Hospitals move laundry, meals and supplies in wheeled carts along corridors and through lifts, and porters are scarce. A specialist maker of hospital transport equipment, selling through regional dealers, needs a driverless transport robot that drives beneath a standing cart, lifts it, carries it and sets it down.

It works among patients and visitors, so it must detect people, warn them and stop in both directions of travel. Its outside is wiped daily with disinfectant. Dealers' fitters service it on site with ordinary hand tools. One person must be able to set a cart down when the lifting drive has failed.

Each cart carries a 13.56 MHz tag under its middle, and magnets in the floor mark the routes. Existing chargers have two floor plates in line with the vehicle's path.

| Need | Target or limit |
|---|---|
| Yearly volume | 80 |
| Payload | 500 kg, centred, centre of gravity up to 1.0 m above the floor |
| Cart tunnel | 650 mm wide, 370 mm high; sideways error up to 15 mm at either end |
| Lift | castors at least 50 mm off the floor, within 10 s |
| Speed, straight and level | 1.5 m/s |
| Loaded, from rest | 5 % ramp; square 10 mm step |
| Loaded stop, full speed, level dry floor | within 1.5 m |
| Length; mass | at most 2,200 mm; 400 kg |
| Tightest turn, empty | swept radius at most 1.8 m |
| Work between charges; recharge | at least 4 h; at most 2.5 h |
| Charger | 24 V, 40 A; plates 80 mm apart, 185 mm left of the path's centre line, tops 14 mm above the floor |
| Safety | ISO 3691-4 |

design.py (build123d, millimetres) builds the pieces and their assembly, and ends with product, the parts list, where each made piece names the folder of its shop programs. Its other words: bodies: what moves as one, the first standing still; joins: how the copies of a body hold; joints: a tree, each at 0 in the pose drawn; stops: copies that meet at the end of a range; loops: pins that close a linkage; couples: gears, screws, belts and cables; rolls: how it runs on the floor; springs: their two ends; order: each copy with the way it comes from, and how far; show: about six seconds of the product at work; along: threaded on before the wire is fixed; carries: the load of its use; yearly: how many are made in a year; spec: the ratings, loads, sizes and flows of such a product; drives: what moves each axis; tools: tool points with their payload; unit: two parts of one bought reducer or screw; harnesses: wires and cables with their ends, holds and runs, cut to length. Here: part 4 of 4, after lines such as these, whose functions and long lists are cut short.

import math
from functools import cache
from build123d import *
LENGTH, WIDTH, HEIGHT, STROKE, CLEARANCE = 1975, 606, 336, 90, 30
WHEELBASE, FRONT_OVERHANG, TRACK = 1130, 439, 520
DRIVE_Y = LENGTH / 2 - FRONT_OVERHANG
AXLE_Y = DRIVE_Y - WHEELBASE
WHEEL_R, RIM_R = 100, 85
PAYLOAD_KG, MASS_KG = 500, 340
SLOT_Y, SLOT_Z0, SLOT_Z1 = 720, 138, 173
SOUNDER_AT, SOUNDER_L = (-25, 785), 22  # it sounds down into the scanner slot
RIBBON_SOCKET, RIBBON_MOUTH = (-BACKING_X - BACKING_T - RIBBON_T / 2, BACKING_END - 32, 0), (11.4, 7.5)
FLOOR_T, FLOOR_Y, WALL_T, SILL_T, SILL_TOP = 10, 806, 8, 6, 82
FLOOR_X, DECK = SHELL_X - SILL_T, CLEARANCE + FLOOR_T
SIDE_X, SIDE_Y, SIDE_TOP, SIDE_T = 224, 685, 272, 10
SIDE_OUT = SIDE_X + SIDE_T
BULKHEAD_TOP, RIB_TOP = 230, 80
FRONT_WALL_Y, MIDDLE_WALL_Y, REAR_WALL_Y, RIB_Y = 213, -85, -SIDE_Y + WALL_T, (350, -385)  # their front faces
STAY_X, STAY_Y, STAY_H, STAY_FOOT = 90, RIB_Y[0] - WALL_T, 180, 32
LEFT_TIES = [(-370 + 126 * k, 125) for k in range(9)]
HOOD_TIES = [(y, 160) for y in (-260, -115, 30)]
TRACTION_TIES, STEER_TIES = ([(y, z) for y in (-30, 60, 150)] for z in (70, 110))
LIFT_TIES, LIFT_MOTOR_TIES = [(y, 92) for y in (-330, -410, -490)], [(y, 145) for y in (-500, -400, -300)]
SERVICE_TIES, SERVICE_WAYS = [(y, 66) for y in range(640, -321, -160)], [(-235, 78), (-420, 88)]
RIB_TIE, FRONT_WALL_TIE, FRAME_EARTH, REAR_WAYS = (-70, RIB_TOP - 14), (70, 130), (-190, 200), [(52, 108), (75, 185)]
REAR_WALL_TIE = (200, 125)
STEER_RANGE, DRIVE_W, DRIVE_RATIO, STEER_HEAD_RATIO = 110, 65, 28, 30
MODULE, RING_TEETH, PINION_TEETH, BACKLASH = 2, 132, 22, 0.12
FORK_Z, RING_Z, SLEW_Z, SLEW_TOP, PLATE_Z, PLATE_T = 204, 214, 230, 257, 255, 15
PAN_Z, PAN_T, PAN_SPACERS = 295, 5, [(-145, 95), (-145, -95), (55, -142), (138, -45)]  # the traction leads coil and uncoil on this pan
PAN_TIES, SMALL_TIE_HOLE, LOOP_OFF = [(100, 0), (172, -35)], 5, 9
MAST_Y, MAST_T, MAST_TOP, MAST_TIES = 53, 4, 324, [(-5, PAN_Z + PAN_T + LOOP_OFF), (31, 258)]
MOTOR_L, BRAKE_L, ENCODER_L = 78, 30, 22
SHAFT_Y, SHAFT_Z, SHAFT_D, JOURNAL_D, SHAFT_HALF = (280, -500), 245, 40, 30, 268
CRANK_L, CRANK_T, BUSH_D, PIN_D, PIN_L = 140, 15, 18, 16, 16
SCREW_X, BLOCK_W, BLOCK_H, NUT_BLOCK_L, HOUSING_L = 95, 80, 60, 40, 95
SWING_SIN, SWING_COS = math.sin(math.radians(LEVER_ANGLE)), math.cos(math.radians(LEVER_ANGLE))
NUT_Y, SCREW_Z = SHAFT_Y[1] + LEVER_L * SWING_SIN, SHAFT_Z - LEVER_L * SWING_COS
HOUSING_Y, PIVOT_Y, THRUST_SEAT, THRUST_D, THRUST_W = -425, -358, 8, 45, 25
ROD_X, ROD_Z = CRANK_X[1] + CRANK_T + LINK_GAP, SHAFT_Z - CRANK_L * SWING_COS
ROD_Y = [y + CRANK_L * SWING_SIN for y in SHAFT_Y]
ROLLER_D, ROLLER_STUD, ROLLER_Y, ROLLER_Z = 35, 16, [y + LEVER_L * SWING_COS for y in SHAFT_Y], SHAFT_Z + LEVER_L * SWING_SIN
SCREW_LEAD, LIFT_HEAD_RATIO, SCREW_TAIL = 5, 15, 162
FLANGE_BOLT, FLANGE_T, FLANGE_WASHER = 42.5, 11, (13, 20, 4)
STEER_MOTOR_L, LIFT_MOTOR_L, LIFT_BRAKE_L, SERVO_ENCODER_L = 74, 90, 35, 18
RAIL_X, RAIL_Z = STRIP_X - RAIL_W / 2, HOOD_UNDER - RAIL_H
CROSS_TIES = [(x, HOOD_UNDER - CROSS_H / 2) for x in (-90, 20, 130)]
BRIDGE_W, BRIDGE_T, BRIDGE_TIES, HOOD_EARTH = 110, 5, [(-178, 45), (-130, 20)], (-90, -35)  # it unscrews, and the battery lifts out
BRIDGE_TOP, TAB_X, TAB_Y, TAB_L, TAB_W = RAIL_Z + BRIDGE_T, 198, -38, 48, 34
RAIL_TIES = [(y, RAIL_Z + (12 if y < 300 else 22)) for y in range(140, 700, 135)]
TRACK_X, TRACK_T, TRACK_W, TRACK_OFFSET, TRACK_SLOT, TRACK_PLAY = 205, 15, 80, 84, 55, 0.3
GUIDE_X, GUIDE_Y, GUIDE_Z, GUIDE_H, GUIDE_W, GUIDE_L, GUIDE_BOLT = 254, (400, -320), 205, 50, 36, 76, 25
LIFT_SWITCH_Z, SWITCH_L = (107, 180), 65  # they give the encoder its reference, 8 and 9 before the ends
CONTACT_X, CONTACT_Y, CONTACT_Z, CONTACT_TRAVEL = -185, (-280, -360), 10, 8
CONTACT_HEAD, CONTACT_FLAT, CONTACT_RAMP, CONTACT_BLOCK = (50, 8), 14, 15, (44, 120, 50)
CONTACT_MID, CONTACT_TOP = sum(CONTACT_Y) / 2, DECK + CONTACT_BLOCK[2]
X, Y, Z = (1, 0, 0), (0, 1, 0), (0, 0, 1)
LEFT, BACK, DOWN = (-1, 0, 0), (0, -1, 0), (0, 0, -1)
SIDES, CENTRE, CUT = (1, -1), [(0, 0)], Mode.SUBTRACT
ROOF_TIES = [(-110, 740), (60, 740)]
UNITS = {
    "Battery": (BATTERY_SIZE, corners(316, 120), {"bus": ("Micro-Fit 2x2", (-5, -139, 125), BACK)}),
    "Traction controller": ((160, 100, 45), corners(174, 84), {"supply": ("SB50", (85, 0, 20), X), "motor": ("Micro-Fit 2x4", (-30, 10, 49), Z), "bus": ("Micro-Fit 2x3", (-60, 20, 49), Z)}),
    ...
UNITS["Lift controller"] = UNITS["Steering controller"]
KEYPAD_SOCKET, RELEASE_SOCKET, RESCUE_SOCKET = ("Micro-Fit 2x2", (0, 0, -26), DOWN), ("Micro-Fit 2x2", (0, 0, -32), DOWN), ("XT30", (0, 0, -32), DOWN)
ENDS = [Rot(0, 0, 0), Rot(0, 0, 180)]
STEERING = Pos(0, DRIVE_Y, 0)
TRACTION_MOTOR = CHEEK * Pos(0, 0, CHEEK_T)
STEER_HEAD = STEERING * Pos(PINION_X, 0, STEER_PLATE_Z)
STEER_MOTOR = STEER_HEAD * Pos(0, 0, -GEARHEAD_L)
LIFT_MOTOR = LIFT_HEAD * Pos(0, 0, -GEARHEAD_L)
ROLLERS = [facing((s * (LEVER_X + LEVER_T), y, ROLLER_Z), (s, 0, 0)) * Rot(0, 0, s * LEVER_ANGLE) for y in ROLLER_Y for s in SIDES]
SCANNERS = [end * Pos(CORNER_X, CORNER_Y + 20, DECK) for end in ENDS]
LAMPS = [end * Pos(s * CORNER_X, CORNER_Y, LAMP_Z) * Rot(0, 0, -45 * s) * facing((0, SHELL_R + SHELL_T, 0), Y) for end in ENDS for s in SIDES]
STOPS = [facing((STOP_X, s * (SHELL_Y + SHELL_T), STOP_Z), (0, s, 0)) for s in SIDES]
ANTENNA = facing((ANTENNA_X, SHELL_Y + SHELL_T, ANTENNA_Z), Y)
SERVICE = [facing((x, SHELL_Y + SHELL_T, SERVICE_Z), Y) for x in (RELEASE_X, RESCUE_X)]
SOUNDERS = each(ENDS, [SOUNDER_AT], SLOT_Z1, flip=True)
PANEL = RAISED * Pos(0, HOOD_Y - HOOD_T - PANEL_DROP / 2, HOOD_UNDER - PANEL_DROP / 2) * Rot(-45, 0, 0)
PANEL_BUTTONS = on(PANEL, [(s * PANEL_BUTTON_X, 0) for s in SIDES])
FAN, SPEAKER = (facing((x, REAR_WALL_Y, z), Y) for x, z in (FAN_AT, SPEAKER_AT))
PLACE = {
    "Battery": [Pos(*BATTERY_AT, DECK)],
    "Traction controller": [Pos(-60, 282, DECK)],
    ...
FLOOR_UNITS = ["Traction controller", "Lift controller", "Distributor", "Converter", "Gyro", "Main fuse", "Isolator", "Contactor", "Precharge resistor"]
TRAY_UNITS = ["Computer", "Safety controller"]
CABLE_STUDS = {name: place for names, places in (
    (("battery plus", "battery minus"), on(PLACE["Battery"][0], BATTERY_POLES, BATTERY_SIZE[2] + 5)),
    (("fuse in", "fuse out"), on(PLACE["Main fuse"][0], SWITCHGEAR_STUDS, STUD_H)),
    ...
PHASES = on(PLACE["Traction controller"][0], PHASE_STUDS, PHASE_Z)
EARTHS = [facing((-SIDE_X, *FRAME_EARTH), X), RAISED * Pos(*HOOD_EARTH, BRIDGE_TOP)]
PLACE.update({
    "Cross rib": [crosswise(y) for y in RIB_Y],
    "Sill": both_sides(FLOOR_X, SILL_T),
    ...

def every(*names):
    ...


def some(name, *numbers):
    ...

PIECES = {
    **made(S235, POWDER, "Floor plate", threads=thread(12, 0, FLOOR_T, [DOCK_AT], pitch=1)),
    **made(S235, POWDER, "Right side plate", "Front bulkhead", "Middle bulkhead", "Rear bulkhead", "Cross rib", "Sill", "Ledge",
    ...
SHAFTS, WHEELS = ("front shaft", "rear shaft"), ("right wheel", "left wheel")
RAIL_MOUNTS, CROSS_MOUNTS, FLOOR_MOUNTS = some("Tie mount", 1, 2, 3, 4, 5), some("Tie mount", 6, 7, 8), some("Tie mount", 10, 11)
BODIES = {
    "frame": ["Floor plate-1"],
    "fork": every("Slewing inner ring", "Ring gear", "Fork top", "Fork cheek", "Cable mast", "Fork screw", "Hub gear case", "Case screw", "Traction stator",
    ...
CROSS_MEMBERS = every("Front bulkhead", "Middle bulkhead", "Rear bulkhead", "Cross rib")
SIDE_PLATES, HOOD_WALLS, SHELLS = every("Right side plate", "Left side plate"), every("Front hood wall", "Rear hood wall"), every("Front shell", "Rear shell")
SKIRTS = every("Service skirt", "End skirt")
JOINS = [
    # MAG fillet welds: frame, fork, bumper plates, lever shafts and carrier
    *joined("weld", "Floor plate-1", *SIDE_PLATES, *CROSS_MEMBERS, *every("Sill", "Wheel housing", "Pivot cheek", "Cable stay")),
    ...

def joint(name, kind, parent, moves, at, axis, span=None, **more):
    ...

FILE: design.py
JOINTS = [
    joint("steer", "hinge", "frame", "fork", (0, DRIVE_Y, SLEW_Z + 13), Z, [-STEER_RANGE, STEER_RANGE]),
    joint("drive", "hinge", "fork", "drive wheel", (0, DRIVE_Y, WHEEL_R), LEFT),
    joint("lift", "slide", "frame", "hood", (GUIDE_X, GUIDE_Y[0], GUIDE_Z + GUIDE_H / 2), Z, [-STROKE, 0]),
    joint("traction rotor", "hinge", "fork", "traction rotor", TRACTION_MOTOR.position, LEFT),
    joint("pinion", "hinge", "frame", "pinion", STEER_HEAD.position, Z),
    joint("steering rotor", "hinge", "frame", "steering rotor", STEER_MOTOR.position, Z),
    *[joint(wheel, "hinge", "frame", wheel, (s * TRACK / 2, AXLE_Y, WHEEL_R), LEFT) for s, wheel in zip(SIDES, WHEELS)],
    *[joint(shaft, "hinge", "frame", shaft, (SIDE_OUT + FLANGE_T, y, SHAFT_Z), X) for y, shaft in zip(SHAFT_Y, SHAFTS)],
    *[joint(f"roller {k + 1}", "hinge", SHAFTS[k // 2], f"roller {k + 1}", (p * Pos(0, 0, 10)).position, X) for k, p in enumerate(ROLLERS)],
    joint("tie rod", "hinge", "front shaft", "tie rod", (ROD_X + CRANK_T / 2, ROD_Y[0], ROD_Z), X),
    joint("screw swing", "hinge", "frame", "screw drive", (SCREW_X, PIVOT_Y, SCREW_Z), X),
    joint("nut travel", "slide", "screw drive", "ball nut", (SCREW_X, NUT_Y, SCREW_Z), Y),
    joint("spindle", "hinge", "screw drive", "spindle", (SCREW_X, HOUSING_Y + THRUST_SEAT + THRUST_W / 2, SCREW_Z), Y),
    joint("lift rotor", "hinge", "screw drive", "lift rotor", LIFT_MOTOR.position, Y),
    *[joint(f"contact {k}", "slide", "frame", f"contact {k}", (CONTACT_X, y, (DECK + CONTACT_TOP) / 2), Z, [0, CONTACT_TRAVEL]) for k, y in enumerate(CONTACT_Y, 1)],
]


def put(copies, way=None, travel=60):
    return {"put": [copies] if isinstance(copies, str) else copies, **({"from": way, "travel": travel} if way else {})}


def from_above(copies, *moves):
    """Lowered into the frame, and then moved sideways into place."""
    return {**put(copies), "path": [*moves, (0, 0, 250)]}


def poured(copy):
    return {"put": [copy], "in_place": "poured"}


def group(name, *steps):
    return {"group": name, "steps": list(steps)}


def from_both_sides(name, travel=60):
    return [put(every(name)[0::2], X, travel), put(every(name)[1::2], LEFT, travel)]


def wheel_steps(k, out, inward):
    bearing = lambda n: [f"Wheel bearing outer-{n}", f"Wheel bearing inner-{n}"]
    return [group(f"wheel {k}", put(f"Wheel hub-{k}"), poured(f"Load tyre-{k}"), put(bearing(2 * k - 1), inward), put(f"Bearing spacer-{k}", out), put(bearing(2 * k), out)),
            put(f"@wheel {k}", Z, 300), put(f"Stub axle-{k}", out, 120), put(f"Axle washer-{k}", inward), put(f"Axle nut-{k}", inward)]


def shaft_steps(k, cranks, pins, *bushes):
    bearing = lambda n: [f"Flange housing-{n}", f"Flange insert-{n}"]
    return [group(f"shaft {k}", put(f"Lift shaft-{k}"), *[put(f"Crank-{n}", X, 250) for n in cranks], put(f"Lever-{2 * k - 1}", X, 100), put(f"Lever-{2 * k}", LEFT, 100),
                  put(some("Hub pin", *pins), (0, -SWING_SIN, SWING_COS), 30), *bushes, put(bearing(2 * k - 1), X), put(bearing(2 * k), LEFT)), put(f"@shaft {k}", Z, 200)]


def end_steps(k, out, inward):
    lamps = [step for n in (2 * k - 1, 2 * k) for way in [Plane(LAMPS[n - 1]).z_dir] for step in (put(f"Signal lamp-{n}", list(way), 30), put(f"Lamp nut-{n}", list(-way), 30))]
    fittings = [put(every("Antenna", "Release socket", "Rescue socket"), out), put(["Lamp nut-5", *some("Button nut", 5, 6)], inward)] if k == 1 else []
    sounder = [{"put": [f"Sounder-{k}"], "path": [(0, 0, -SOUNDER_L - 3), (0, 80 * out[1], 0)]}, put(f"Button nut-{k + 6}", Z)]
    return [group(f"scanner {k}", put([f"Scanner-{k}", f"Scanner head-{k}", f"Scanner display-{k}"]), put(f"Scanner bracket-{k}", inward, 100), put(some("Scanner screw", 2 * k - 1, 2 * k), inward)),
            put(f"@scanner {k}", out, 200), put(some("Bracket screw", 2 * k - 1, 2 * k), Z),
            group(f"shell {k}", put(SHELLS[k - 1]), put(SKIRTS[k - 1], out), put(f"Slot deck-{k}", DOWN, 150), put(f"Slot roof-{k}", Z, 170), *lamps, *fittings, *sounder,
                  put([f"Stop base-{k}", f"Stop knob-{k}"], out), put(f"Button nut-{k}", inward)),
            put(f"@shell {k}", out, 1050),
            group(f"bumper {k}", put(f"Bumper plate-{k}"), put(f"Bumper backing-{k}", out, 100), put(f"Ribbon switch-{k}", Z), poured(f"Bumper-{k}")), put(f"@bumper {k}", out, 100)]


SLOPE_OUT, SLOPE_IN = (0, 1, 1), (0, -1, -1)
# The vehicle is built on stands. Weldments are coated before bushes and screws go into them.
ORDER = [
    # Frame
    put("Floor plate-1"), put(CROSS_MEMBERS, Z, 250), put(every("Wheel housing", "Pivot cheek", "Cable stay"), Z, 250),
    *[step for k, (plate, out, inward) in enumerate(zip(SIDE_PLATES, (X, LEFT), (LEFT, X)), 1)
      for step in (group(f"side {k}", put(plate), put([f"Axle boss-{k}", f"Ledge-{k}"], inward)), put(f"@side {k}", out, 120))],
    *from_both_sides("Sill"), put("Bush-1", X, 30), put("Bush-2", LEFT, 30), put(every("Plate dowel"), Z),
    *wheel_steps(1, X, LEFT), *wheel_steps(2, LEFT, X),
    # Magnet sensor, charging contacts and wipers
    group("sensor", put("Sensor plate-1"), put("Magnet sensor-1", Z), put(every("Sensor screw"), Z)), put("@sensor", DOWN), put(every("Sensor plate screw"), DOWN, 20),
    put("Contact block-1", Z, 250), put(every("Block screw"), Z), put(every("Contact spring"), DOWN), put(every("Charging contact"), DOWN, 90),
    put(every("Contact washer"), Z), put(every("Contact nut"), Z), put("Dock switch-1", Z, 250), put("Switch nut-8", Z, 250),
    *[put(copies, out) for k, out in ((1, Y), (2, BACK)) for copies in (f"Floor wiper-{k}", f"Wiper bar-{k}", some("Wiper screw", 3 * k - 2, 3 * k - 1, 3 * k))],
    # Power and control
    put(every(*FLOOR_UNITS), Z, 250), put(every("Unit screw"), Z, 250), put(every("Link bar", "Feed bar"), Z, 200), put(every("Bar nut"), Z, 200),
    group("tray", put("Tray-1"), put(every("Clinch nut", "Standoff"), DOWN), put(every(*TRAY_UNITS), Z), put(every("Tray screw") + ["Tie mount-9"], Z)),
    put(every("Rubber mount") + FLOOR_MOUNTS, Z), put("@tray", Z, 250), put(every("Mount screw"), Z, 250), put("Interface board-1", Z, 250), put(every("Board screw"), Z, 250),
    put("Battery-1", Z, 250), put(every("Battery screw"), Z), put(every("Terminal nut"), Z, 25),
    put(every("Steering controller", "Fan", "Speaker"), Z, 150), put("Fan guard-1", Y), put(every("Wall screw", "Fan screw", "Speaker screw"), Y),
    # Lift
    group("spindle", put(every("Ball screw", "Ball nut")), put("Nut block-1", Y, 120), put(every("Ball nut screw"), BACK)),
    group("screw drive", put("Screw housing-1"), put(every("Thrust bearing outer", "Thrust bearing inner"), BACK), put("Bearing cover-1", BACK), put(every("Cover screw"), BACK),
          put("@spindle", BACK), put("Bearing locknut-1", Y, 80), put("Coupling-1", Y), put(every("Lift gear case", "Lift gear output", "Lift gear input"), Y), put(some("Servo screw", 9, 10, 11, 12), Y, 25),
          put(every("Lift stator", "Lift rotor", "Lift brake", "Lift encoder"), Y), put(some("Servo screw", 5, 6, 7, 8), Y, 25)),
    put("@screw drive", Z, 200), put(some("Pin washer", 1, 2), Z), put("Shoulder screw-1", X, 130), from_above("Shoulder screw-2", (-36, 0, 0)),
    *shaft_steps(1, [1], [1, 2, 3]), *shaft_steps(2, [3, 2], [4, 5, 6, 7], put("Bush-3", X, 30), put("Bush-4", LEFT, 30)),
    *[put(some(name, *numbers), out) for name in ("Flange washer", "Flange screw") for numbers, out in (((1, 2, 5, 6), X), ((3, 4, 7, 8), LEFT))],
    put(every("Collar screw"), Z), put(some("Pin washer", 3, 4), Z), put("Shoulder screw-3", X, 130), from_above("Shoulder screw-4", (-36, 0, 0)),
    group("tie rod", put("Tie rod-1"), put(some("Bush", 5, 6), X)), put("@tie rod", BACK, 1200), put(some("Pin washer", 5, 6), Z), put(some("Shoulder screw", 5, 6), X, 130),
    *from_both_sides("Guide shim"), *from_both_sides("Guide block"), *from_both_sides("Guide washer"), *from_both_sides("Guide screw"), *from_both_sides("Shell spacer"),
    put(some("Proximity switch", 3, 4), LEFT, 90), put(some("Switch nut", 3, 4), X, 56),
    # Steered drive
    group("fork", put("Fork cheek-1"), put("Cable mast-1", Z), put("Fork top-1", Z, 130), put("Ring gear-1", Z, 130), put(every("Slewing inner ring", "Slewing outer ring"), Z, 130),
          put(every("Fork screw"), DOWN), put(every("Hub gear case", "Hub gear output", "Hub gear input"), LEFT), put(every("Case screw"), X),
          put(every("Traction stator", "Traction rotor", "Traction brake", "Traction encoder"), X), put(every("Motor screw"), X),
          group("drive wheel", put("Drive rim-1"), poured("Drive tyre-1")), put("@drive wheel", LEFT, 170), put(every("Wheel screw"), LEFT)),
    group("steering gear", put("Steering plate-1"), put(every("Steering gear case", "Steering gear output", "Steering gear input"), DOWN), put(every("Gearhead screw"), Z),
          put(every("Steering stator", "Steering rotor", "Steering encoder"), DOWN), put(some("Servo screw", 1, 2, 3, 4), DOWN, 25),
          put("Pinion-1", Z), put("Pinion washer-1", Z), put("Pinion screw-1", Z)),
    group("drive module", put("Drive plate-1"), put("@fork", DOWN), put(every("Slewing screw"), Z), put(every("Steering post"), DOWN), put(every("Post screw"), Z),
          put("@steering gear", DOWN, 250), put(every("Hanger screw"), DOWN), put(some("Proximity switch", 1, 2, 5), Z, 70), put(some("Switch nut", 1, 2, 5), Z),
          put(every("Pan spacer"), Z), put("Cable pan-1", Z), put(every("Pan screw"), Z)),
    put("@drive module", Z, 300), put(every("Plate screw"), Z), put(every("Phase nut"), Z, 250),
    # Carrier
    group("carrier", put("Rail-1"), put(every("Cross tube"), LEFT), put("Rail-2", LEFT), put(every("Bridge tab", "Roller track", "Post socket"), DOWN),
          put(every("Guide post"), DOWN, 70), *from_both_sides("Socket pin", 40), put(every("Rivet nut", "Reader bridge"), Z), put(every("Bridge screw"), Z),
          put(some("Rail plug", 1, 2), Y), put(some("Rail plug", 3, 4), BACK), put(RAIL_MOUNTS, X), put(CROSS_MOUNTS, Y),
          put("Tag reader-1", Z), put(every("Reader screw"), Z), put(every("Cart sensor"), DOWN), put(some("Switch nut", 6, 7), DOWN)),
    put("@carrier", Z, 150), {"put": some("Stop pin", 1, 3), "path": [(0, 36, 0), (80, 0, 0)]}, {"put": some("Stop pin", 2, 4), "path": [(0, 36, 0), (-80, 0, 0)]},
    *[put(some("Roller stud", k, k + 2) + some("Roller", k, k + 2), out) for k, out in ((1, X), (2, LEFT))],
    *[put(some(name, k, k + 2), inward, 20) for name in ("Roller washer", "Roller nut") for k, inward in ((1, LEFT), (2, X))],
    put("Earth screw-1", X), put("Earth screw-2", Z),
    # Ends
    *end_steps(1, Y, BACK), *end_steps(2, BACK, Y), put(every("Bumper screw"), DOWN, 25), *from_both_sides("Shell screw"),
    *from_both_sides("Long rubbing strip"), *from_both_sides("Short rubbing strip"), *from_both_sides("Strip screw"),
    # Hood
    group("hood", put("Hood top-1"), put(HOOD_WALLS[0], DOWN), put(HOOD_WALLS[1], DOWN), put("Control panel-1", SLOPE_IN), put(every("Panel cheek"), SLOPE_IN),
          *from_both_sides("Apron"), *from_both_sides("Band"), put("Reader window-1", DOWN), put(every("Key switch", "Reset button"), SLOPE_OUT),
          put(every("Keypad nut") + some("Button nut", 3, 4), SLOPE_IN)),
    put("@hood", Z, 300), put(every("Strip plate"), Z), put(every("Support strip"), Z), put(every("Hood screw", "Hood cap"), Z),
    put("Keypad-1", SLOPE_OUT), put(every("Keypad screw"), SLOPE_OUT),
]


# Electrics
# Battery rail, 24 V 63 A: battery, main fuse, isolator at the front end, feed bar.
# Charging, 40 A: the floor contacts reach the feed bar through contactor 3. Its coil lies in series with a relay output of the safety controller
#   (at rest, stop circuit closed), the isolator's auxiliary contact, the dock switch and the board's driver: off the dock or isolated, it is open.
#   Its mirror contact has an input of its own, and the vehicle doesn't leave the dock until that has closed.
# Drive rail, 24 V 55 A: contactors 1 and 2 in series, distributor, then traction 47 A, steering 11 A and lift 13 A (it lifts only at rest).
#   Contactor 2 closes half a second after contactor 1, when the resistor across it has charged the controllers with 2.6 A at most.
# Logic rail, 24 V 4 A: feed bar, distributor, converter, interface board J1. The key switch turns the converter off, and all else with it.
#   From the board: computer J2, safety controller J3 and J10, each end's scanner, stop button, bumper, lamps and sounder J4 and J5, reader,
#   cart sensors and panel J6, front controllers, wheel brake and steering switches J7, contactors, lift and dock switches and battery J8, rear CAN
#   nodes, fan and speaker J9, release socket and isolator contact J11, lift brake J12. Controllers and encoders stay alive through every stop.
# Stop circuit: the computer slows down for a warning field. For a protective field, the safety controller takes away each drive's two STO channels
#   and opens the two relay contacts in each brake's feed; the brakes have no other feed. For a stop button or bumper it also drops all
#   contactors, and restarts only if their mirror contacts have closed. A bumper must read 8.2 kohm: pressed, cut or unplugged, it stops the vehicle.
# Fields: it picks one of eight scanner fields over three opposed pairs, from the lift and cart sensors and its own cables to the wheel's and the
#   steering's safety encoders. It allows 1.5 m/s only while steering encoder and straight-ahead switch agree, and 0.3 m/s in bends with a cart.
# Lowering: only at rest, with both scanners' fields clear and the sounders on; downward current is limited to what the screw's friction takes.
# Recovery: a hold-to-run pendant in the release socket (two NO contacts, one NC) only signals to the safety controller, and counts once its rest contact has closed and opened again. While it is held and the stop
#   circuit is closed, "lower" runs the lift down under power; "push" steers the wheel straight and then frees its brake, up to 0.3 m/s and with
#   traction off. The board's microcontroller commands both moves. With a dead lift drive, "lower" frees its brake for the hand key (18 turns).
#   If the battery is flat or isolated, a current-limited 24 V 8 A pack in the rescue socket feeds the feed bar through the distributor's diode.
# The CAN line is terminated in the traction and lift controllers.
SUPPLY, CAN, LINK = ["+24V", "GND"], ["CANH", "CANL"], ["LINK_A", "LINK_B"]
DRIVE_STO, STEER_STO, LIFT_STO = ([f"{axis}_STO_A", f"{axis}_STO_B"] for axis in ("DRIVE", "STEER", "LIFT"))
FIELDS = [f"FIELD_{pair}{k}" for pair in "ABC" for k in (1, 2)]


def end_nets(end, before, after):
    return {"scanner": [*SUPPLY, f"{end}_OSSD1", f"{end}_OSSD2", f"{end}_DATA_A", f"{end}_DATA_B", *FIELDS],
            "stop": [f"STOP_{channel}_{side}" for channel in "AB" for side in (before, after)], "bumper": [f"{end}_BUMPER1", f"{end}_BUMPER2"],
            "lamp1": ["+24V", f"{end}_LAMP1"], "lamp2": ["+24V", f"{end}_LAMP2"], "sounder": ["+24V", "SOUNDER"]}


# For each socket of the interface board: what hangs on it, and its nets in the order of the pins
BOARD_PINS = {
    "J1": {"converter": ["+24V_IN", "+24V_IN", "KEY", "GND", "GND", "GND"]},
    "J2": {"computer": [*SUPPLY, *CAN, *LINK, "FRONT_DATA_A", "FRONT_DATA_B", "REAR_DATA_A", "REAR_DATA_B", "AUDIO", "GND"]},
    "J3": {"safety": ["+24V_SAFE", "GND", "STOP_A_OUT", "STOP_A_IN", "STOP_B_OUT", "STOP_B_IN", "FRONT_BUMPER1", "FRONT_BUMPER2", "FRONT_OSSD1", "FRONT_OSSD2", "REAR_OSSD1", "REAR_OSSD2",
                      "REAR_BUMPER1", "REAR_BUMPER2", "STEER_LEFT", "STEER_RIGHT", "STEER_AHEAD", "LIFT_DOWN", "LIFT_UP", "CART1", "CART2", "RESET", *CAN]},
    "J4": end_nets("REAR", "OUT", "MID"),
    "J5": end_nets("FRONT", "MID", "IN"),
    "J6": {"reader": SUPPLY + LINK, "cart1": [*SUPPLY, "CART1"], "cart2": [*SUPPLY, "CART2"], "key": ["KEY", "GND"], "reset": ["+24V", "RESET"], "keypad": SUPPLY},
    "J7": {"steering": SUPPLY + STEER_STO + CAN, "traction": SUPPLY + DRIVE_STO, "left": [*SUPPLY, "STEER_LEFT"], "right": [*SUPPLY, "STEER_RIGHT"],
           "module": ["DRIVE_BRAKE", "GND", *SUPPLY, "STEER_AHEAD"]},
    "J8": {"coil1": ["COIL1", "GND", "MIRROR_OUT", "MIRROR_MID"], "coil2": ["COIL2", "GND", "MIRROR_MID", "MIRROR_IN"], "coil3": ["CHARGE_DOCKED", "COIL3", "MIRROR_OUT", "CHARGE_MIRROR"],
           "down": [*SUPPLY, "LIFT_DOWN"], "up": [*SUPPLY, "LIFT_UP"], "battery": CAN, "dock": ["CHARGE_ARMED", "CHARGE_DOCKED"]},
    "J9": {"magnets": CAN + SUPPLY, "fan": SUPPLY, "speaker": ["SPEAKER_A", "SPEAKER_B"], "lift": SUPPLY + LIFT_STO},
    "J10": {"outputs": [*FIELDS, "DRIVE_BRAKE", *DRIVE_STO, "COIL1", "COIL2", "LIFT_BRAKE", "RELEASE_TEST", "RELEASE_REST", "PUSH", "LOWER", "CHARGE_FREE", *STEER_STO,
                        "MIRROR_OUT", "MIRROR_IN", "CHARGE_MIRROR", *LIFT_STO]},
    "J11": {"release": ["RELEASE_TEST", "RELEASE_REST", "PUSH", "LOWER"], "isolator": ["CHARGE_FREE", "CHARGE_ARMED"]},
    "J12": {"brake": ["LIFT_BRAKE", "GND"]},
}
SIGNAL_COLOURS = ["white", "grey", "black", "orange", "violet", "pink"]
AMPS = {"+24V_IN": 2, "+24V_SAFE": 1.9, "DRIVE_BRAKE": 0.75, "LIFT_BRAKE": 0.35, "SPEAKER_A": 0.7, "SPEAKER_B": 0.7, "+24V": 0.3, "GND": 0.3}


def wire(net, a, b):
    end, pin = b.split(".")
    plus = net.startswith("+24V")
    colour = "brown" if plus else {"GND": "blue", "CANH": "yellow", "CANL": "green"}.get(net, SIGNAL_COLOURS[int(pin) % len(SIGNAL_COLOURS)])
    heavy = (plus or net == "GND") and end in ("converter", "computer", "safety")
    return [net, a, b, f"{'AWG20' if heavy else 'AWG24'} flex {colour}", AMPS.get(net, 0.05)]


def board_wires(*refs):
    pins = {ref: [(net, f"{end}.{k}") for end, nets in BOARD_PINS[ref].items() for k, net in enumerate(nets, 1)] for ref in refs}
    return [wire(net, f"{ref}.{k}", far) for ref in refs for k, (net, far) in enumerate(pins[ref], 1)]


def chain(nets, a, b, first_a=1, first_b=1):
    return [wire(net, f"{a}.{first_a + k}", f"{b}.{first_b + k}") for k, net in enumerate(nets)]


def board(*refs):
    return {ref: {"board": "Interface board-1", "ref": ref, "keyed": "numbered sleeve and cut length"} for ref in refs}


def spot(place, at):
    return [round(v, 2) for v in (place * Pos(*at)).position]


def way_of(place, way):
    return [round(v, 4) for v in (place * Pos(*way)).position - place.position]


def end_on(copy, by, place, at, out, **more):
    return {"on": copy, "by": by, "at": spot(place, at), "out": way_of(place, out), "row": way_of(place, Y if abs(out[0]) == 1 else X), **more}

def plug(unit, name, number=1):
    by, at, out = UNITS[unit][2][name]
    return end_on(f"{unit}-{number}", by, PLACE[unit][number - 1], at, out, keyed="numbered sleeve")


def lug(copy, size, place, out):
    return {"on": copy, "by": f"ring M{size}", "at": spot(place, (0, 0, 0)), "out": out, "row": way_of(place, Z)}


def stud_lug(copy, stud, out):
    return lug(copy, 8, CABLE_STUDS[stud], out)


def switch_lead(number, name="Proximity switch"):
    return end_on(f"{name}-{number}", "lead", PLACE[name][number - 1], (0, 0, SWITCH_L), Z)


def module_plug(out, mates):
    """One half of the plug pair at which the steered drive parts from the frame."""
    return {"on": "Cross rib-1", "by": "Micro-Fit 2x6", "at": MODULE_PLUG, "out": out, "row": Y, "mates": mates}


def steering_plug(out, mates):
    """One half of the plug pair in the steering encoder's cable to the safety controller."""
    return {"on": "Cross rib-1", "by": "Micro-Fit 2x4", "at": STEERING_PLUG, "out": out, "row": X, "mates": mates}


def tie(copy, at, along):
    return {"tie": copy, "at": at, "along": along}


def side_ties(side, places, off=7):
    return {f"t{k}": tie(SIDE_PLATES[side < 0], (side * (SIDE_X - off), y, z), Y) for k, (y, z) in enumerate(places, 1)}


def mount_tie(number):
    mount = PLACE["Tie mount"][number - 1]
    return tie(f"Tie mount-{number}", spot(mount, (0, 0, 8.5)), way_of(mount, X))


def tied(places, name="t"):
    """A run along a row of ties, with a little slack between them."""
    return [f"{name}1", *[step for k, pair in enumerate(zip(places, places[1:]), 2) for step in (math.ceil(math.dist(*pair)) + 1, f"{name}{k}")]]


def branch(at, along):
    return {"at": at, "along": along}


def covered(cover, *via):
    return {"via": list(via), "cover": cover}


def harness(name, after, ends, holds, runs, wires=(), cables=()):
    return {"name": name, "after": after, "ends": ends, "holds": holds, "runs": runs, "wires": list(wires), "cables": list(cables)}


def pair(size, amps):
    return [["DRIVE+", "a.1", "b.1", f"{size} mm2 flex red", amps], ["BATTERY-", "a.2", "b.2", f"{size} mm2 flex black", amps]]


def encoder_cable(name, a, b, first_a=1):
    cores = [[f"{name}_{net}", str(first_a + k), str(1 + k), colour, 0.05] for k, (net, colour) in enumerate(zip([*FEEDBACK, "SCREEN"], [*SIGNAL_COLOURS, "green"]))]
    return {"kind": "6x0.14 screened robot cable", "d": 5, "from": a, "to": b, "cores": cores}


def later(copy, ends):
    """Ends or ties that wait until that copy is in."""
    return {name: {**end, "after": copy} for name, end in ends.items()}


def on_fork(*points):
    return [spot(STEERING, p) for p in points]


def end_fittings(k):
    return {"scanner": end_on(f"Scanner-{k}", "M12 12", SCANNERS[k - 1], (-31, -43, 141), LEFT), "stop": end_on(f"Stop base-{k}", "M12 4", STOPS[k - 1], (0, 0, -36), DOWN),
            "bumper": end_on(f"Ribbon switch-{k}", "M8 4", PLACE["Ribbon switch"][k - 1], RIBBON_SOCKET, BACK),
            "sounder": end_on(f"Sounder-{k}", "JST XH 2", SOUNDERS[k - 1], (0, 0, -SOUNDER_L), DOWN),
            **{f"lamp{n}": end_on(f"Signal lamp-{2 * k - 2 + n}", "JST XH 2", LAMPS[2 * k - 3 + n], (0, 0, -12), DOWN) for n in (1, 2)}}


def roof_ties(k):
    return {f"roof{n}": tie(f"Slot roof-{k}", spot(ENDS[k - 1], (x, y, SLOT_Z1 + 6)), X) for n, (x, y) in enumerate(ROOF_TIES, 1)}


FEEDBACK = ["ENCODER_5V", "ENCODER_0V", "ENCODER_A", "ENCODER_B", "ENCODER_C", "ENCODER_D"]
MODULE_PLUG, MODULE_NETS, LOOP_Z = (-70, RIB_Y[0] - WALL_T / 2, RIB_TOP + 5), BOARD_PINS["J7"]["module"], MAST_TIES[0][1]
STEERING_PLUG = (-200, *MODULE_PLUG[1:])
LOOP = [(x, y, LOOP_Z) for x, y in ((90, -60), (50, -110), (-5, -135), (-65, -125), (-105, -80), (-105, -20), (-65, 30))]
STAY_TIE = (STAY_X, STAY_Y - MAST_T - 9, DECK + STAY_H - 20)
UNDER_BRIDGE, OVER_BRIDGE = RAIL_Z + STROKE - 7, BRIDGE_TOP + STROKE + 6
HARNESSES = [
    harness("Battery plus", "Battery screw-1", {"a": stud_lug("Battery-1", "battery plus", BACK), "b": stud_lug("Main fuse-1", "fuse in", LEFT)}, {},
            [["a", 250, (-130, -115, 240), (-168, -140, 160), (-160, -152, 105), "b"]], [["BATTERY+", "a.1", "b.1", "25 mm2 flex red", 53]]),
    harness("Battery minus", "Battery screw-1", {"a": stud_lug("Battery-1", "battery minus", BACK), "b": stud_lug("Distributor-1", "main minus", BACK)}, {},
            [["a", 310, (8, -140, 245), (8, -235, 165), (8, -238, 115), "b"]], [["BATTERY-", "a.1", "b.1", "25 mm2 flex black", 53]]),
    harness("Service", "Battery screw-1", {**board("J11"), "fuse": stud_lug("Main fuse-1", "fuse out", (-2, -1, 0)), "feed": stud_lug("Contactor-3", "feed", BACK),
                                           "in": stud_lug("Isolator-1", "isolator in", BACK), "out": stud_lug("Isolator-1", "isolator out", BACK),
                                           "release": end_on("Release socket-1", RELEASE_SOCKET[0], SERVICE[0], *RELEASE_SOCKET[1:]), "isolator": plug("Isolator", "auxiliary"),
                                           "rescue": end_on("Rescue socket-1", RESCUE_SOCKET[0], SERVICE[1], *RESCUE_SOCKET[1:]), "pack": plug("Distributor", "rescue")},
            {"front": branch((-232, 712, 86), (1, 2, 0.5)), **side_ties(-1, SERVICE_TIES, -SIDE_T - 10), "rear": branch((-212, -420, 95), X),
             "rib": tie("Cross rib-2", (RIB_TIE[0], RIB_Y[1] - WALL_T / 2, RIB_TOP + 3), X)},
            [["in", 67, "front"], ["out", 115, (-165, 745, 95), "front"], ["release", 155, (-150, 738, 112), "front"], ["rescue", 200, (-90, 750, 120), (-150, 732, 118), "front"],
             covered("braid", "front", 78, *tied(SERVICE_TIES), 135, (-250, -390, 82), "rear"), covered("braid", "t6", 190, (-236, -225, 80), (-190, -238, 82), "fuse"),
             ["rear", 145, (-150, -402, 95), "feed"], ["rear", 95, (-175, -440, 115), "J11"], ["rear", 155, (-140, -398, 86), "rib", 85, "pack"], ["isolator", 80, "front"]],
            [["FUSED+", "fuse.1", "in.1", "25 mm2 flex red", 53], ["FEED+", "out.1", "feed.1", "25 mm2 flex red", 53],
             ["RESCUE+", "rescue.1", "pack.1", "1 mm2 flex red", 8], ["BATTERY-", "rescue.2", "pack.2", "1 mm2 flex black", 8]] + board_wires("J11")),
    harness("Charging plus", "Battery screw-1", {"a": stud_lug("Charging contact-1", "contact plus", Y), "b": stud_lug("Contactor-3", "charge plus", (-1, 3, 0))}, {},
            [["a", 105, (-176, -243, 112), (-142, -240, 110), "b"]], [["CHARGE+", "a.1", "b.1", "16 mm2 silicone red", 40]]),
    harness("Charging minus", "Battery screw-1", {"a": stud_lug("Charging contact-2", "contact minus", X), "b": stud_lug("Distributor-1", "charge minus", LEFT)}, {},
            [["a", 220, (-120, -362, 118), (-45, -355, 118), (-22, -315, 110), "b"]], [["BATTERY-", "a.1", "b.1", "16 mm2 silicone black", 40]]),
    harness("Precharge", "Battery screw-1", {"r": end_on("Precharge resistor-1", "lead", PLACE["Precharge resistor"][0], (-20, 0, 16), Z),
                                             "a": stud_lug("Contactor-2", "precharge in", (-1, 0.3, 0)), "b": stud_lug("Contactor-2", "precharge out", Y)}, {},
            [["r", 150, (-85, -130, 105), (-88, -180, 102), "a"], ["r", 75, (-65, -115, 95), "b"]],
            [["LINK+", "r.1", "a.1", "1.5 mm2 silicone red", 2.6], ["DRIVE+", "r.2", "b.1", "1.5 mm2 silicone red", 2.6]]),
    harness("Traction supply", "Battery screw-1", {"a": plug("Distributor", "traction"), "b": plug("Traction controller", "supply")},
            side_ties(1, TRACTION_TIES, 8), [["a", 255, (185, -145, 64), *tied(TRACTION_TIES), 270, (190, 262, 62), "b"]], pair(16, 47)),
    harness("Steering supply", "Wall screw-1", {"a": plug("Distributor", "steering"), "b": plug("Steering controller", "supply")},
            {**side_ties(1, STEER_TIES), "wall": tie("Front bulkhead-1", (FRONT_WALL_TIE[0], FRONT_WALL_Y + 5, FRONT_WALL_TIE[1]), Z)},
            [["a", 315, (190, -175, 70), *tied(STEER_TIES), 290, (205, 215, 70), (150, 228, 52), (85, 222, 65), "wall", 225, (40, 270, 185), (-30, 300, 180), "b"]], pair(2.5, 11)),
    harness("Lift supply", "Battery screw-1", {"a": plug("Distributor", "lift"), "b": plug("Lift controller", "supply")},
            side_ties(1, LIFT_TIES), [["a", 265, (185, -228, 66), *tied(LIFT_TIES), 210, (200, -560, 120), (195, -615, 140), "b"]], pair(2.5, 13)),
    harness("Converter feed", "Battery screw-1", {"a": plug("Distributor", "logic"), "b": plug("Converter", "in")}, {}, [["a", 315, (-30, -255, 145), (-150, -215, 145), (-182, -150, 125), "b"]],
            [["LOGIC+", "a.1", "b.1", "1 mm2 flex red", 4.5], ["BATTERY-", "a.2", "b.2", "1 mm2 flex black", 4.5]]),
    harness("Logic supply", "Board screw-1", {**board("J1"), "converter": plug("Converter", "out")}, {},
            [covered("twisted", "J1", 390, (-185, -460, 135), (-200, -380, 142), (-200, -260, 142), (-190, -200, 120), "converter")], board_wires("J1")),
    harness("Computer", "Board screw-1", {**board("J2"), "computer": plug("Computer", "io")}, {}, [covered("twisted", "J2", 140, (-133, -535, 150), "computer")], board_wires("J2")),
    harness("Safety", "Board screw-1", {**board("J3"), "safety": plug("Safety controller", "io")}, {}, [covered("braid", "J3", 160, (-50, -530, 172), "safety")], board_wires("J3")),
    harness("Safety outputs", "Board screw-1", {**board("J10"), "outputs": plug("Safety controller", "outputs")}, {},
            [covered("braid", "J10", 175, (-12, -540, 175), "outputs")], board_wires("J10")),
    harness("Power bay", "Switch nut-3", {**board("J8"), **{f"coil{k}": plug("Contactor", "coil", k) for k in (1, 2, 3)}, "down": switch_lead(3), "up": switch_lead(4),
                                          "battery": plug("Battery", "bus"), "dock": switch_lead(1, "Dock switch")},
            {"y1": branch((-45, -360, 150), Y), "y2": branch((-40, -230, 165), Y), "y3": branch((-115, -345, 150), LEFT)},
            [["J8", 105, "y1", 80, "coil1"], covered("twisted", "y1", 140, "y2", 150, "battery"), ["y2", 80, "coil2"], ["y1", 130, (-100, -310, 155), "coil3"],
             ["y1", 75, "y3", 85, "down"], ["y3", 80, "up"], ["y2", 190, (0, -140, 150), "dock"]], board_wires("J8")),
    harness("Rear bus", "Speaker screw-1", {**board("J9"), "magnets": plug("Magnet sensor", "bus"), "gyro": plug("Gyro", "bus"), "lift": plug("Lift controller", "bus"),
                                            "fan": end_on("Fan-1", "lead", FAN, (40, 30, 15), X), "speaker": end_on("Speaker-1", "solder", SPEAKER, (0, 8, 28), Z)},
            {"y1": branch((28, -625, 135), BACK), "y2": branch((65, -625, 120), X)},
            [covered("twisted", "J9", 155, (20, -530, 112), (22, -580, 118), "y1", 43, "y2", 60, "lift"), covered("twisted", "y1", 140, (52, -682, 112), "magnets"), covered("twisted", "y2", 95, (90, -590, 100), "gyro"),
             ["y1", 115, (-35, -650, 140), "fan"], ["y1", 65, "speaker"]], board_wires("J9") + chain(CAN + SUPPLY, "magnets", "gyro") + chain(CAN, "gyro", "lift", 1, 5)),
    harness("Lift motor", "Shoulder screw-5", {**board("J12"), "a": plug("Lift controller", "motor"), "f": plug("Lift controller", "feedback"), "motor": end_on("Lift stator-1", "lead", LIFT_MOTOR, (0, 30, -30), Y),
                                               "brake": end_on("Lift brake-1", "lead", LIFT_MOTOR, (0, 28, -LIFT_MOTOR_L - 15), Y),
                                               "encoder": end_on("Lift encoder-1", "lead", LIFT_MOTOR, (0, 27, -LIFT_MOTOR_L - LIFT_BRAKE_L - 8), Y)},
            {"y1": branch((165, -630, 160), (1, 1, 1)), **side_ties(1, LIFT_MOTOR_TIES), "y2": branch((125, -205, 245), LEFT), "floor1": mount_tie(10), "floor2": mount_tie(11)},
            [["a", 80, "y1"], ["f", 95, "y1"], covered("twisted", "J12", 150, (15, -455, 104), (22, -418, 98), (46, -406, 74), "floor1", 101, "floor2", 192, (192, -412, 80), (198, -392, 118), (212, -345, 142), "t3"),
             covered("braid", "y1", 150, *tied(LIFT_MOTOR_TIES), 205, (205, -230, 215), "y2"), ["y2", 67, "motor"], ["y2", 85, "brake"], ["y2", 125, (100, -165, 250), "encoder"]],
            [[f"LIFT_{p}", f"a.{k}", f"motor.{k}", "2.5 mm2 flex black", 13] for k, p in enumerate("UVW", 1)] + board_wires("J12"), [encoder_cable("LIFT", "f", "encoder")]),
    harness("Steering motor", "Plate screw-1", {"a": plug("Steering controller", "motor"), "f": plug("Steering controller", "feedback"),
                                                "motor": end_on("Steering stator-1", "lead", STEER_MOTOR, (0, -30, -25), BACK),
                                                "pair": steering_plug(Y, "Front end.pair"),
                                                **{end: end_on("Steering encoder-1", "lead", STEER_MOTOR, (x, -27, -STEER_MOTOR_L - 4), BACK) for end, x in (("encoder", 3), ("monitor", -3))}},
            {"y1": branch((-115, 335, 160), Y), "y2": branch((-160, 450, 110), Y)},
            [["a", 90, "y1"], ["f", 85, "y1"], covered("braid", "y1", 145, (-158, 405, 120), "y2"), ["y2", 73, "motor"], ["y2", 105, "encoder"], ["y2", 105, "monitor"], ["pair", 115, "y2"]],
            [[f"STEER_{p}", f"a.{k}", f"motor.{k}", "1.5 mm2 flex black", 11] for k, p in enumerate("UVW", 1)],
            [encoder_cable("STEER", "f", "encoder"), encoder_cable("ANGLE", "pair", "monitor")]),
    # The steering winds this harness like a clock spring, flat on its pan: it bends, and is not twisted
    harness("Traction motor", "Plate screw-1", {**{p: lug("Traction controller-1", 6, place, (1, -1, 0)) for p, place in zip("uvw", PHASES)}, "f": plug("Traction controller", "motor"),
                                                "module": module_plug(X, "Front end.module"), "ahead": switch_lead(5),
                                                "motor": end_on("Traction stator-1", "lead", TRACTION_MOTOR, (-4, 66, 27), Y),
                                                "brake": end_on("Traction brake-1", "lead", TRACTION_MOTOR, (0, 42, MOTOR_L + 12), Y),
                                                **{end: end_on("Traction encoder-1", "lead", TRACTION_MOTOR, (25, 0, MOTOR_L + BRAKE_L + z), X) for end, z in (("encoder", 5), ("monitor", 12))}},
            {"y1": branch((85, 322, 150), Z), "stay": tie("Cable stay-1", STAY_TIE, Z), "y2": branch(*on_fork((39, 28, 208)), (-1, 2, 3)),
             "under": tie("Cable pan-1", *on_fork((*PAN_TIES[1], PAN_Z - LOOP_OFF)), Y), "pan": tie("Cable pan-1", *on_fork((*PAN_TIES[0], LOOP_Z)), Y),
             **{hold: tie("Cable mast-1", *on_fork((x, MAST_Y - LOOP_OFF, z)), along) for hold, (x, z), along in zip(("top", "mast"), MAST_TIES, (X, Z))}},
            [["u", 190, (-10, 280, 100), (60, 290, 108), "y1"], ["v", 160, (10, 288, 95), (65, 300, 105), "y1"], ["w", 125, (60, 305, 98), "y1"], ["f", 225, (-55, 300, 135), (40, 310, 115), "y1"],
             ["module", 190, (-10, 338, 92), (60, 328, 100), "y1"],
             covered("braid", "y1", 52, "stay", 270, *on_fork((98, -200, 268), (135, -135, 285)), "under", 180, *on_fork((168, 20, 292), (136, 48, 302)), "pan", 500, *on_fork(*LOOP), "top", 72, "mast", 55, "y2"),
             ["under", 55, "ahead"], ["y2", 72, "motor"], ["y2", 145, *on_fork((60, 15, 190), (115, 10, 180)), "brake"],
             ["y2", 213, *on_fork((60, 20, 188), (105, 48, 150), (145, 58, 112)), "encoder"], ["y2", 232, *on_fork((60, 22, 192), (108, 54, 152), (150, 65, 112)), "monitor"]],
            [[f"TRACTION_{p.upper()}", f"{p}.1", f"motor.{k}", "10 mm2 PTFE flex black", 42] for k, p in enumerate("uvw", 1)]
            + chain(MODULE_NETS[:2], "module", "brake") + chain(MODULE_NETS[2:], "module", "ahead", 3),
            [encoder_cable("DRIVE", "f", "encoder"), encoder_cable("SAFE", "module", "monitor", 6)]),
    # The trunk is tied in before the steered drive and the shell cover its way
    harness("Front end", "Switch nut-3", {**board("J5", "J7"), "radio": plug("Computer", "radio"), "monitor": plug("Safety controller", "encoder"),
                                          "steering": plug("Steering controller", "bus"), "traction": plug("Traction controller", "bus"), "module": module_plug(LEFT, "Traction motor.module"),
                                          "angle": plug("Safety controller", "steering"), "pair": steering_plug(BACK, "Steering motor.pair"),
                                          **later("Shell screw-2", {**end_fittings(1), "antenna": end_on("Antenna-1", "SMA", ANTENNA, (0, 0, -12), DOWN),
                                                                    "left": switch_lead(1), "right": switch_lead(2)})},
            {"root": branch((-170, -425, 135), (-1, 1, 0)), **side_ties(-1, LEFT_TIES, 8), "bus": branch((-165, 315, 150), X),
             "entry": branch((-185, 700, 178), (1, 1, 1)), **later("Shell screw-2", roof_ties(1))},
            [["J5", 70, "root"], ["J7", 105, "root"], ["radio", 175, (-162, -530, 160), "root"], ["monitor", 252, (-75, -562, 185), (-130, -480, 160), "root"],
             ["angle", 270, (-80, -578, 188), (-134, -484, 162), "root"], ["t6", 95, "pair"], ["roof1", 135, (-50, 765, 222), "sounder"],
             covered("twisted", "root", 80, *tied(LEFT_TIES), 100, "entry", 95, "roof1", 180, "roof2"),
             covered("twisted", "t6", 95, "bus", 75, "steering"), covered("twisted", "bus", 85, "traction"), covered("braid", "t6", 210, (-185, 335, 100), "module"),
             ["bus", 225, (-120, 350, 235), (-85, 385, 285), "right"],
             ["entry", 210, (-158, 708, 210), (-145, 700, 262), (-118, 680, 292), (-85, 676, 302), "left"], ["entry", 100, "antenna"], ["entry", 210, (-195, 702, 120), (-250, 705, 56), "bumper"], ["entry", 120, "lamp2"],
             ["roof2", 90, "scanner"], ["roof2", 175, (135, 722, 205), (172, 700, 208), "stop"], ["roof2", 250, (170, 715, 215), (230, 750, 205), "lamp1"]],
            board_wires("J5", "J7") + chain(CAN, "steering", "traction", 5, 5),
            [{"kind": "RG316 coax", "d": 2.5, "from": "radio", "to": "antenna"}, encoder_cable("SAFE", "module", "monitor", 6), encoder_cable("ANGLE", "pair", "angle")]),
    harness("Rear end", "Shell screw-2", {**board("J4"), **end_fittings(2)},
            {"t1": mount_tie(9), "entry": branch((70, -725, 195), BACK), **roof_ties(2), "wall": tie("Rear bulkhead-1", (REAR_WALL_TIE[0], -SIDE_Y - 3, REAR_WALL_TIE[1]), Z)},
            [covered("twisted", "J4", 205, (-95, -540, 142), (-72, -605, 140), "t1", 195, (30, -625, 165), (70, -680, 190), "entry", 140, "roof2", 90, "scanner"), ["entry", 50, "roof1", 130, (148, -722, 205), (175, -702, 210), "stop"],
             ["roof1", 150, (165, -708, 180), "wall", 140, (215, -697, 75), (250, -705, 56), "bumper"], ["entry", 100, (45, -765, 222), "sounder"], ["roof1", 190, (200, -725, 185), "lamp2"], ["roof2", 230, (-160, -745, 205), (-230, -755, 203), "lamp1"]], board_wires("J4")),
    harness("Hood", "Roller nut-2", {**board("J6"), "reader": plug("Tag reader", "bus"), **{f"cart{k}": switch_lead(k, "Cart sensor") for k in (1, 2)},
                                     "keypad": end_on("Keypad-1", KEYPAD_SOCKET[0], PANEL, *KEYPAD_SOCKET[1:]),
                                     "key": end_on("Key switch-1", "JST XH 2", PANEL_BUTTONS[0], (0, 0, -32), DOWN, keyed="numbered sleeve"),
                                     "reset": end_on("Reset button-1", "JST XH 2", PANEL_BUTTONS[1], (0, 0, -32), DOWN, keyed="numbered sleeve"),
                                     "frame": lug("Left side plate-1", 5, EARTHS[0], Y), "carrier": lug("Reader bridge-1", 5, EARTHS[1], BACK)},
            {**side_ties(-1, HOOD_TIES), "under": tie("Reader bridge-1", (*BRIDGE_TIES[0], UNDER_BRIDGE), Y),
             "y": {**branch((-150, -95, RAIL_Z + STROKE), X), "body": "hood"}, "over": tie("Reader bridge-1", (*BRIDGE_TIES[1], OVER_BRIDGE), Y),
             **{f"r{k + 1}": mount_tie(k + 1) for k in range(len(RAIL_TIES))}, **{f"c{k}": mount_tie(len(RAIL_TIES) + k) for k in (1, 2, 3)}},
            [covered("twisted", "J6", 305, (-100, -390, 160), (-195, -320, 148), *tied(HOOD_TIES)), covered("spiral", "t3", 335, (-208, 115, 200), (-188, 122, 328), "under"),
             covered("twisted", "under", 160, (-176, -45, 364), "y", 125, "over", 142, *tied(RAIL_TIES, "r"), 285, (-60, 715, 350), "keypad"), ["frame", 210, (-213, -90, 192), "t3"], ["y", 90, "carrier"], ["y", 160, (-60, -90, 396), "reader"],
             ["y", 155, (-140, -170, 395), *tied(CROSS_TIES, "c"), 175, (172, -198, 370), (195, -180, 332), "cart2"], ["r1", 150, (-182, 185, 370), (-195, 185, 332), "cart1"],
             ["r5", 150, (-130, 735, 360), "reset"], ["r5", 340, (-40, 718, 372), (70, 735, 355), "key"]],
            board_wires("J6") + chain(LINK, "reader", "keypad", 3, 3) + [["PE", "frame.1", "carrier.1", "1.5 mm2 flex green-yellow"]]),
]

product = {
    "name": "Hospital cart transport robot",
    "yearly": 80,
    "pieces": PIECES,
    "bodies": BODIES,
    "joins": JOINS,
    "joints": JOINTS,
    "stops": [{"joint": f"contact {k}", "at": at, "between": [f"{piece}-{k}", "Contact block-1"]} for k in (1, 2) for at, piece in ((0, "Contact washer"), (CONTACT_TRAVEL, "Charging contact"))],
    "loops": [{"between": ["hood", "roller 1"], "type": "slot", "at": [TRACK_X + TRACK_T / 2, ROLLER_Y[0], ROLLER_Z], "axis": X, "along": Y},
              {"between": ["tie rod", "rear shaft"], "at": [ROD_X + CRANK_T / 2, ROD_Y[1], ROD_Z], "axis": X},
              {"between": ["ball nut", "rear shaft"], "at": [SCREW_X, NUT_Y, SCREW_Z], "axis": X}],
    "couples": [{"follows": "traction rotor", "drive": "drive", "ratio": DRIVE_RATIO, "between": every("Hub gear input", "Hub gear output"), "unit": True},
                {"follows": "pinion", "drive": "steer", "ratio": -RING_TEETH / PINION_TEETH, "between": every("Pinion", "Ring gear")},
                {"follows": "steering rotor", "drive": "pinion", "ratio": STEER_HEAD_RATIO, "between": every("Steering gear input", "Steering gear output"), "unit": True},
                {"follows": "spindle", "drive": "nut travel", "ratio": -360 / SCREW_LEAD, "between": every("Ball screw", "Ball nut"), "unit": True},
                {"follows": "lift rotor", "drive": "spindle", "ratio": LIFT_HEAD_RATIO, "between": every("Lift gear input", "Lift gear output"), "unit": True}],
    "drives": [{"joint": "drive", "by": every("Traction stator", "Traction rotor"), "rated": 63, "peak": 220, "speed": 857, "brake": True},
               {"joint": "steer", "by": every("Steering stator", "Steering rotor"), "rated": 60, "peak": 150, "speed": 90},
               {"joint": "lift", "by": every("Lift stator", "Lift rotor"), "rated": 9000, "peak": 10000, "speed": 16, "brake": True}],  # peak at the controller's current limit
    "tools": [{"on": "Hood top-1", "at": [0, 0, HEIGHT + STROKE], "payload_kg": PAYLOAD_KG}],
    "rolls": {"along": Y, "wheels": [["drive", "Drive tyre-1"], ["right wheel", "Load tyre-1"], ["left wheel", "Load tyre-2"]], "driven_by": "drive"},
    "springs": [{"copy": f"Contact spring-{k}", "from": ["frame", [CONTACT_X, y, DECK]], "to": [f"contact {k}", [CONTACT_X, y, CONTACT_Z + CONTACT_HEAD[1]]]}
                for k, y in enumerate(CONTACT_Y, 1)],
    "carries": [{"on": every("Support strip"), "newtons": round(PAYLOAD_KG * 9.81)}],
    "harnesses": HARNESSES,
    "order": ORDER,
    "show": [{"move": {"lift": -STROKE}, "seconds": 1}, {"light": True, "seconds": 0.3}, {"move": {"drive": 360}, "seconds": 1.2}, {"move": {"lift": 0}, "seconds": 1.3},
             {"move": {"drive": 0}, "seconds": 1.2}, {"move": {"steer": 90}, "seconds": 0.6}, {"move": {"steer": -90}, "seconds": 0.9}, {"move": {"steer": 0}, "seconds": 0.5}],
    "spec": {"size": [WIDTH, LENGTH, HEIGHT + STROKE], "grams": MASS_KG * 1000, "volts": 24},
}
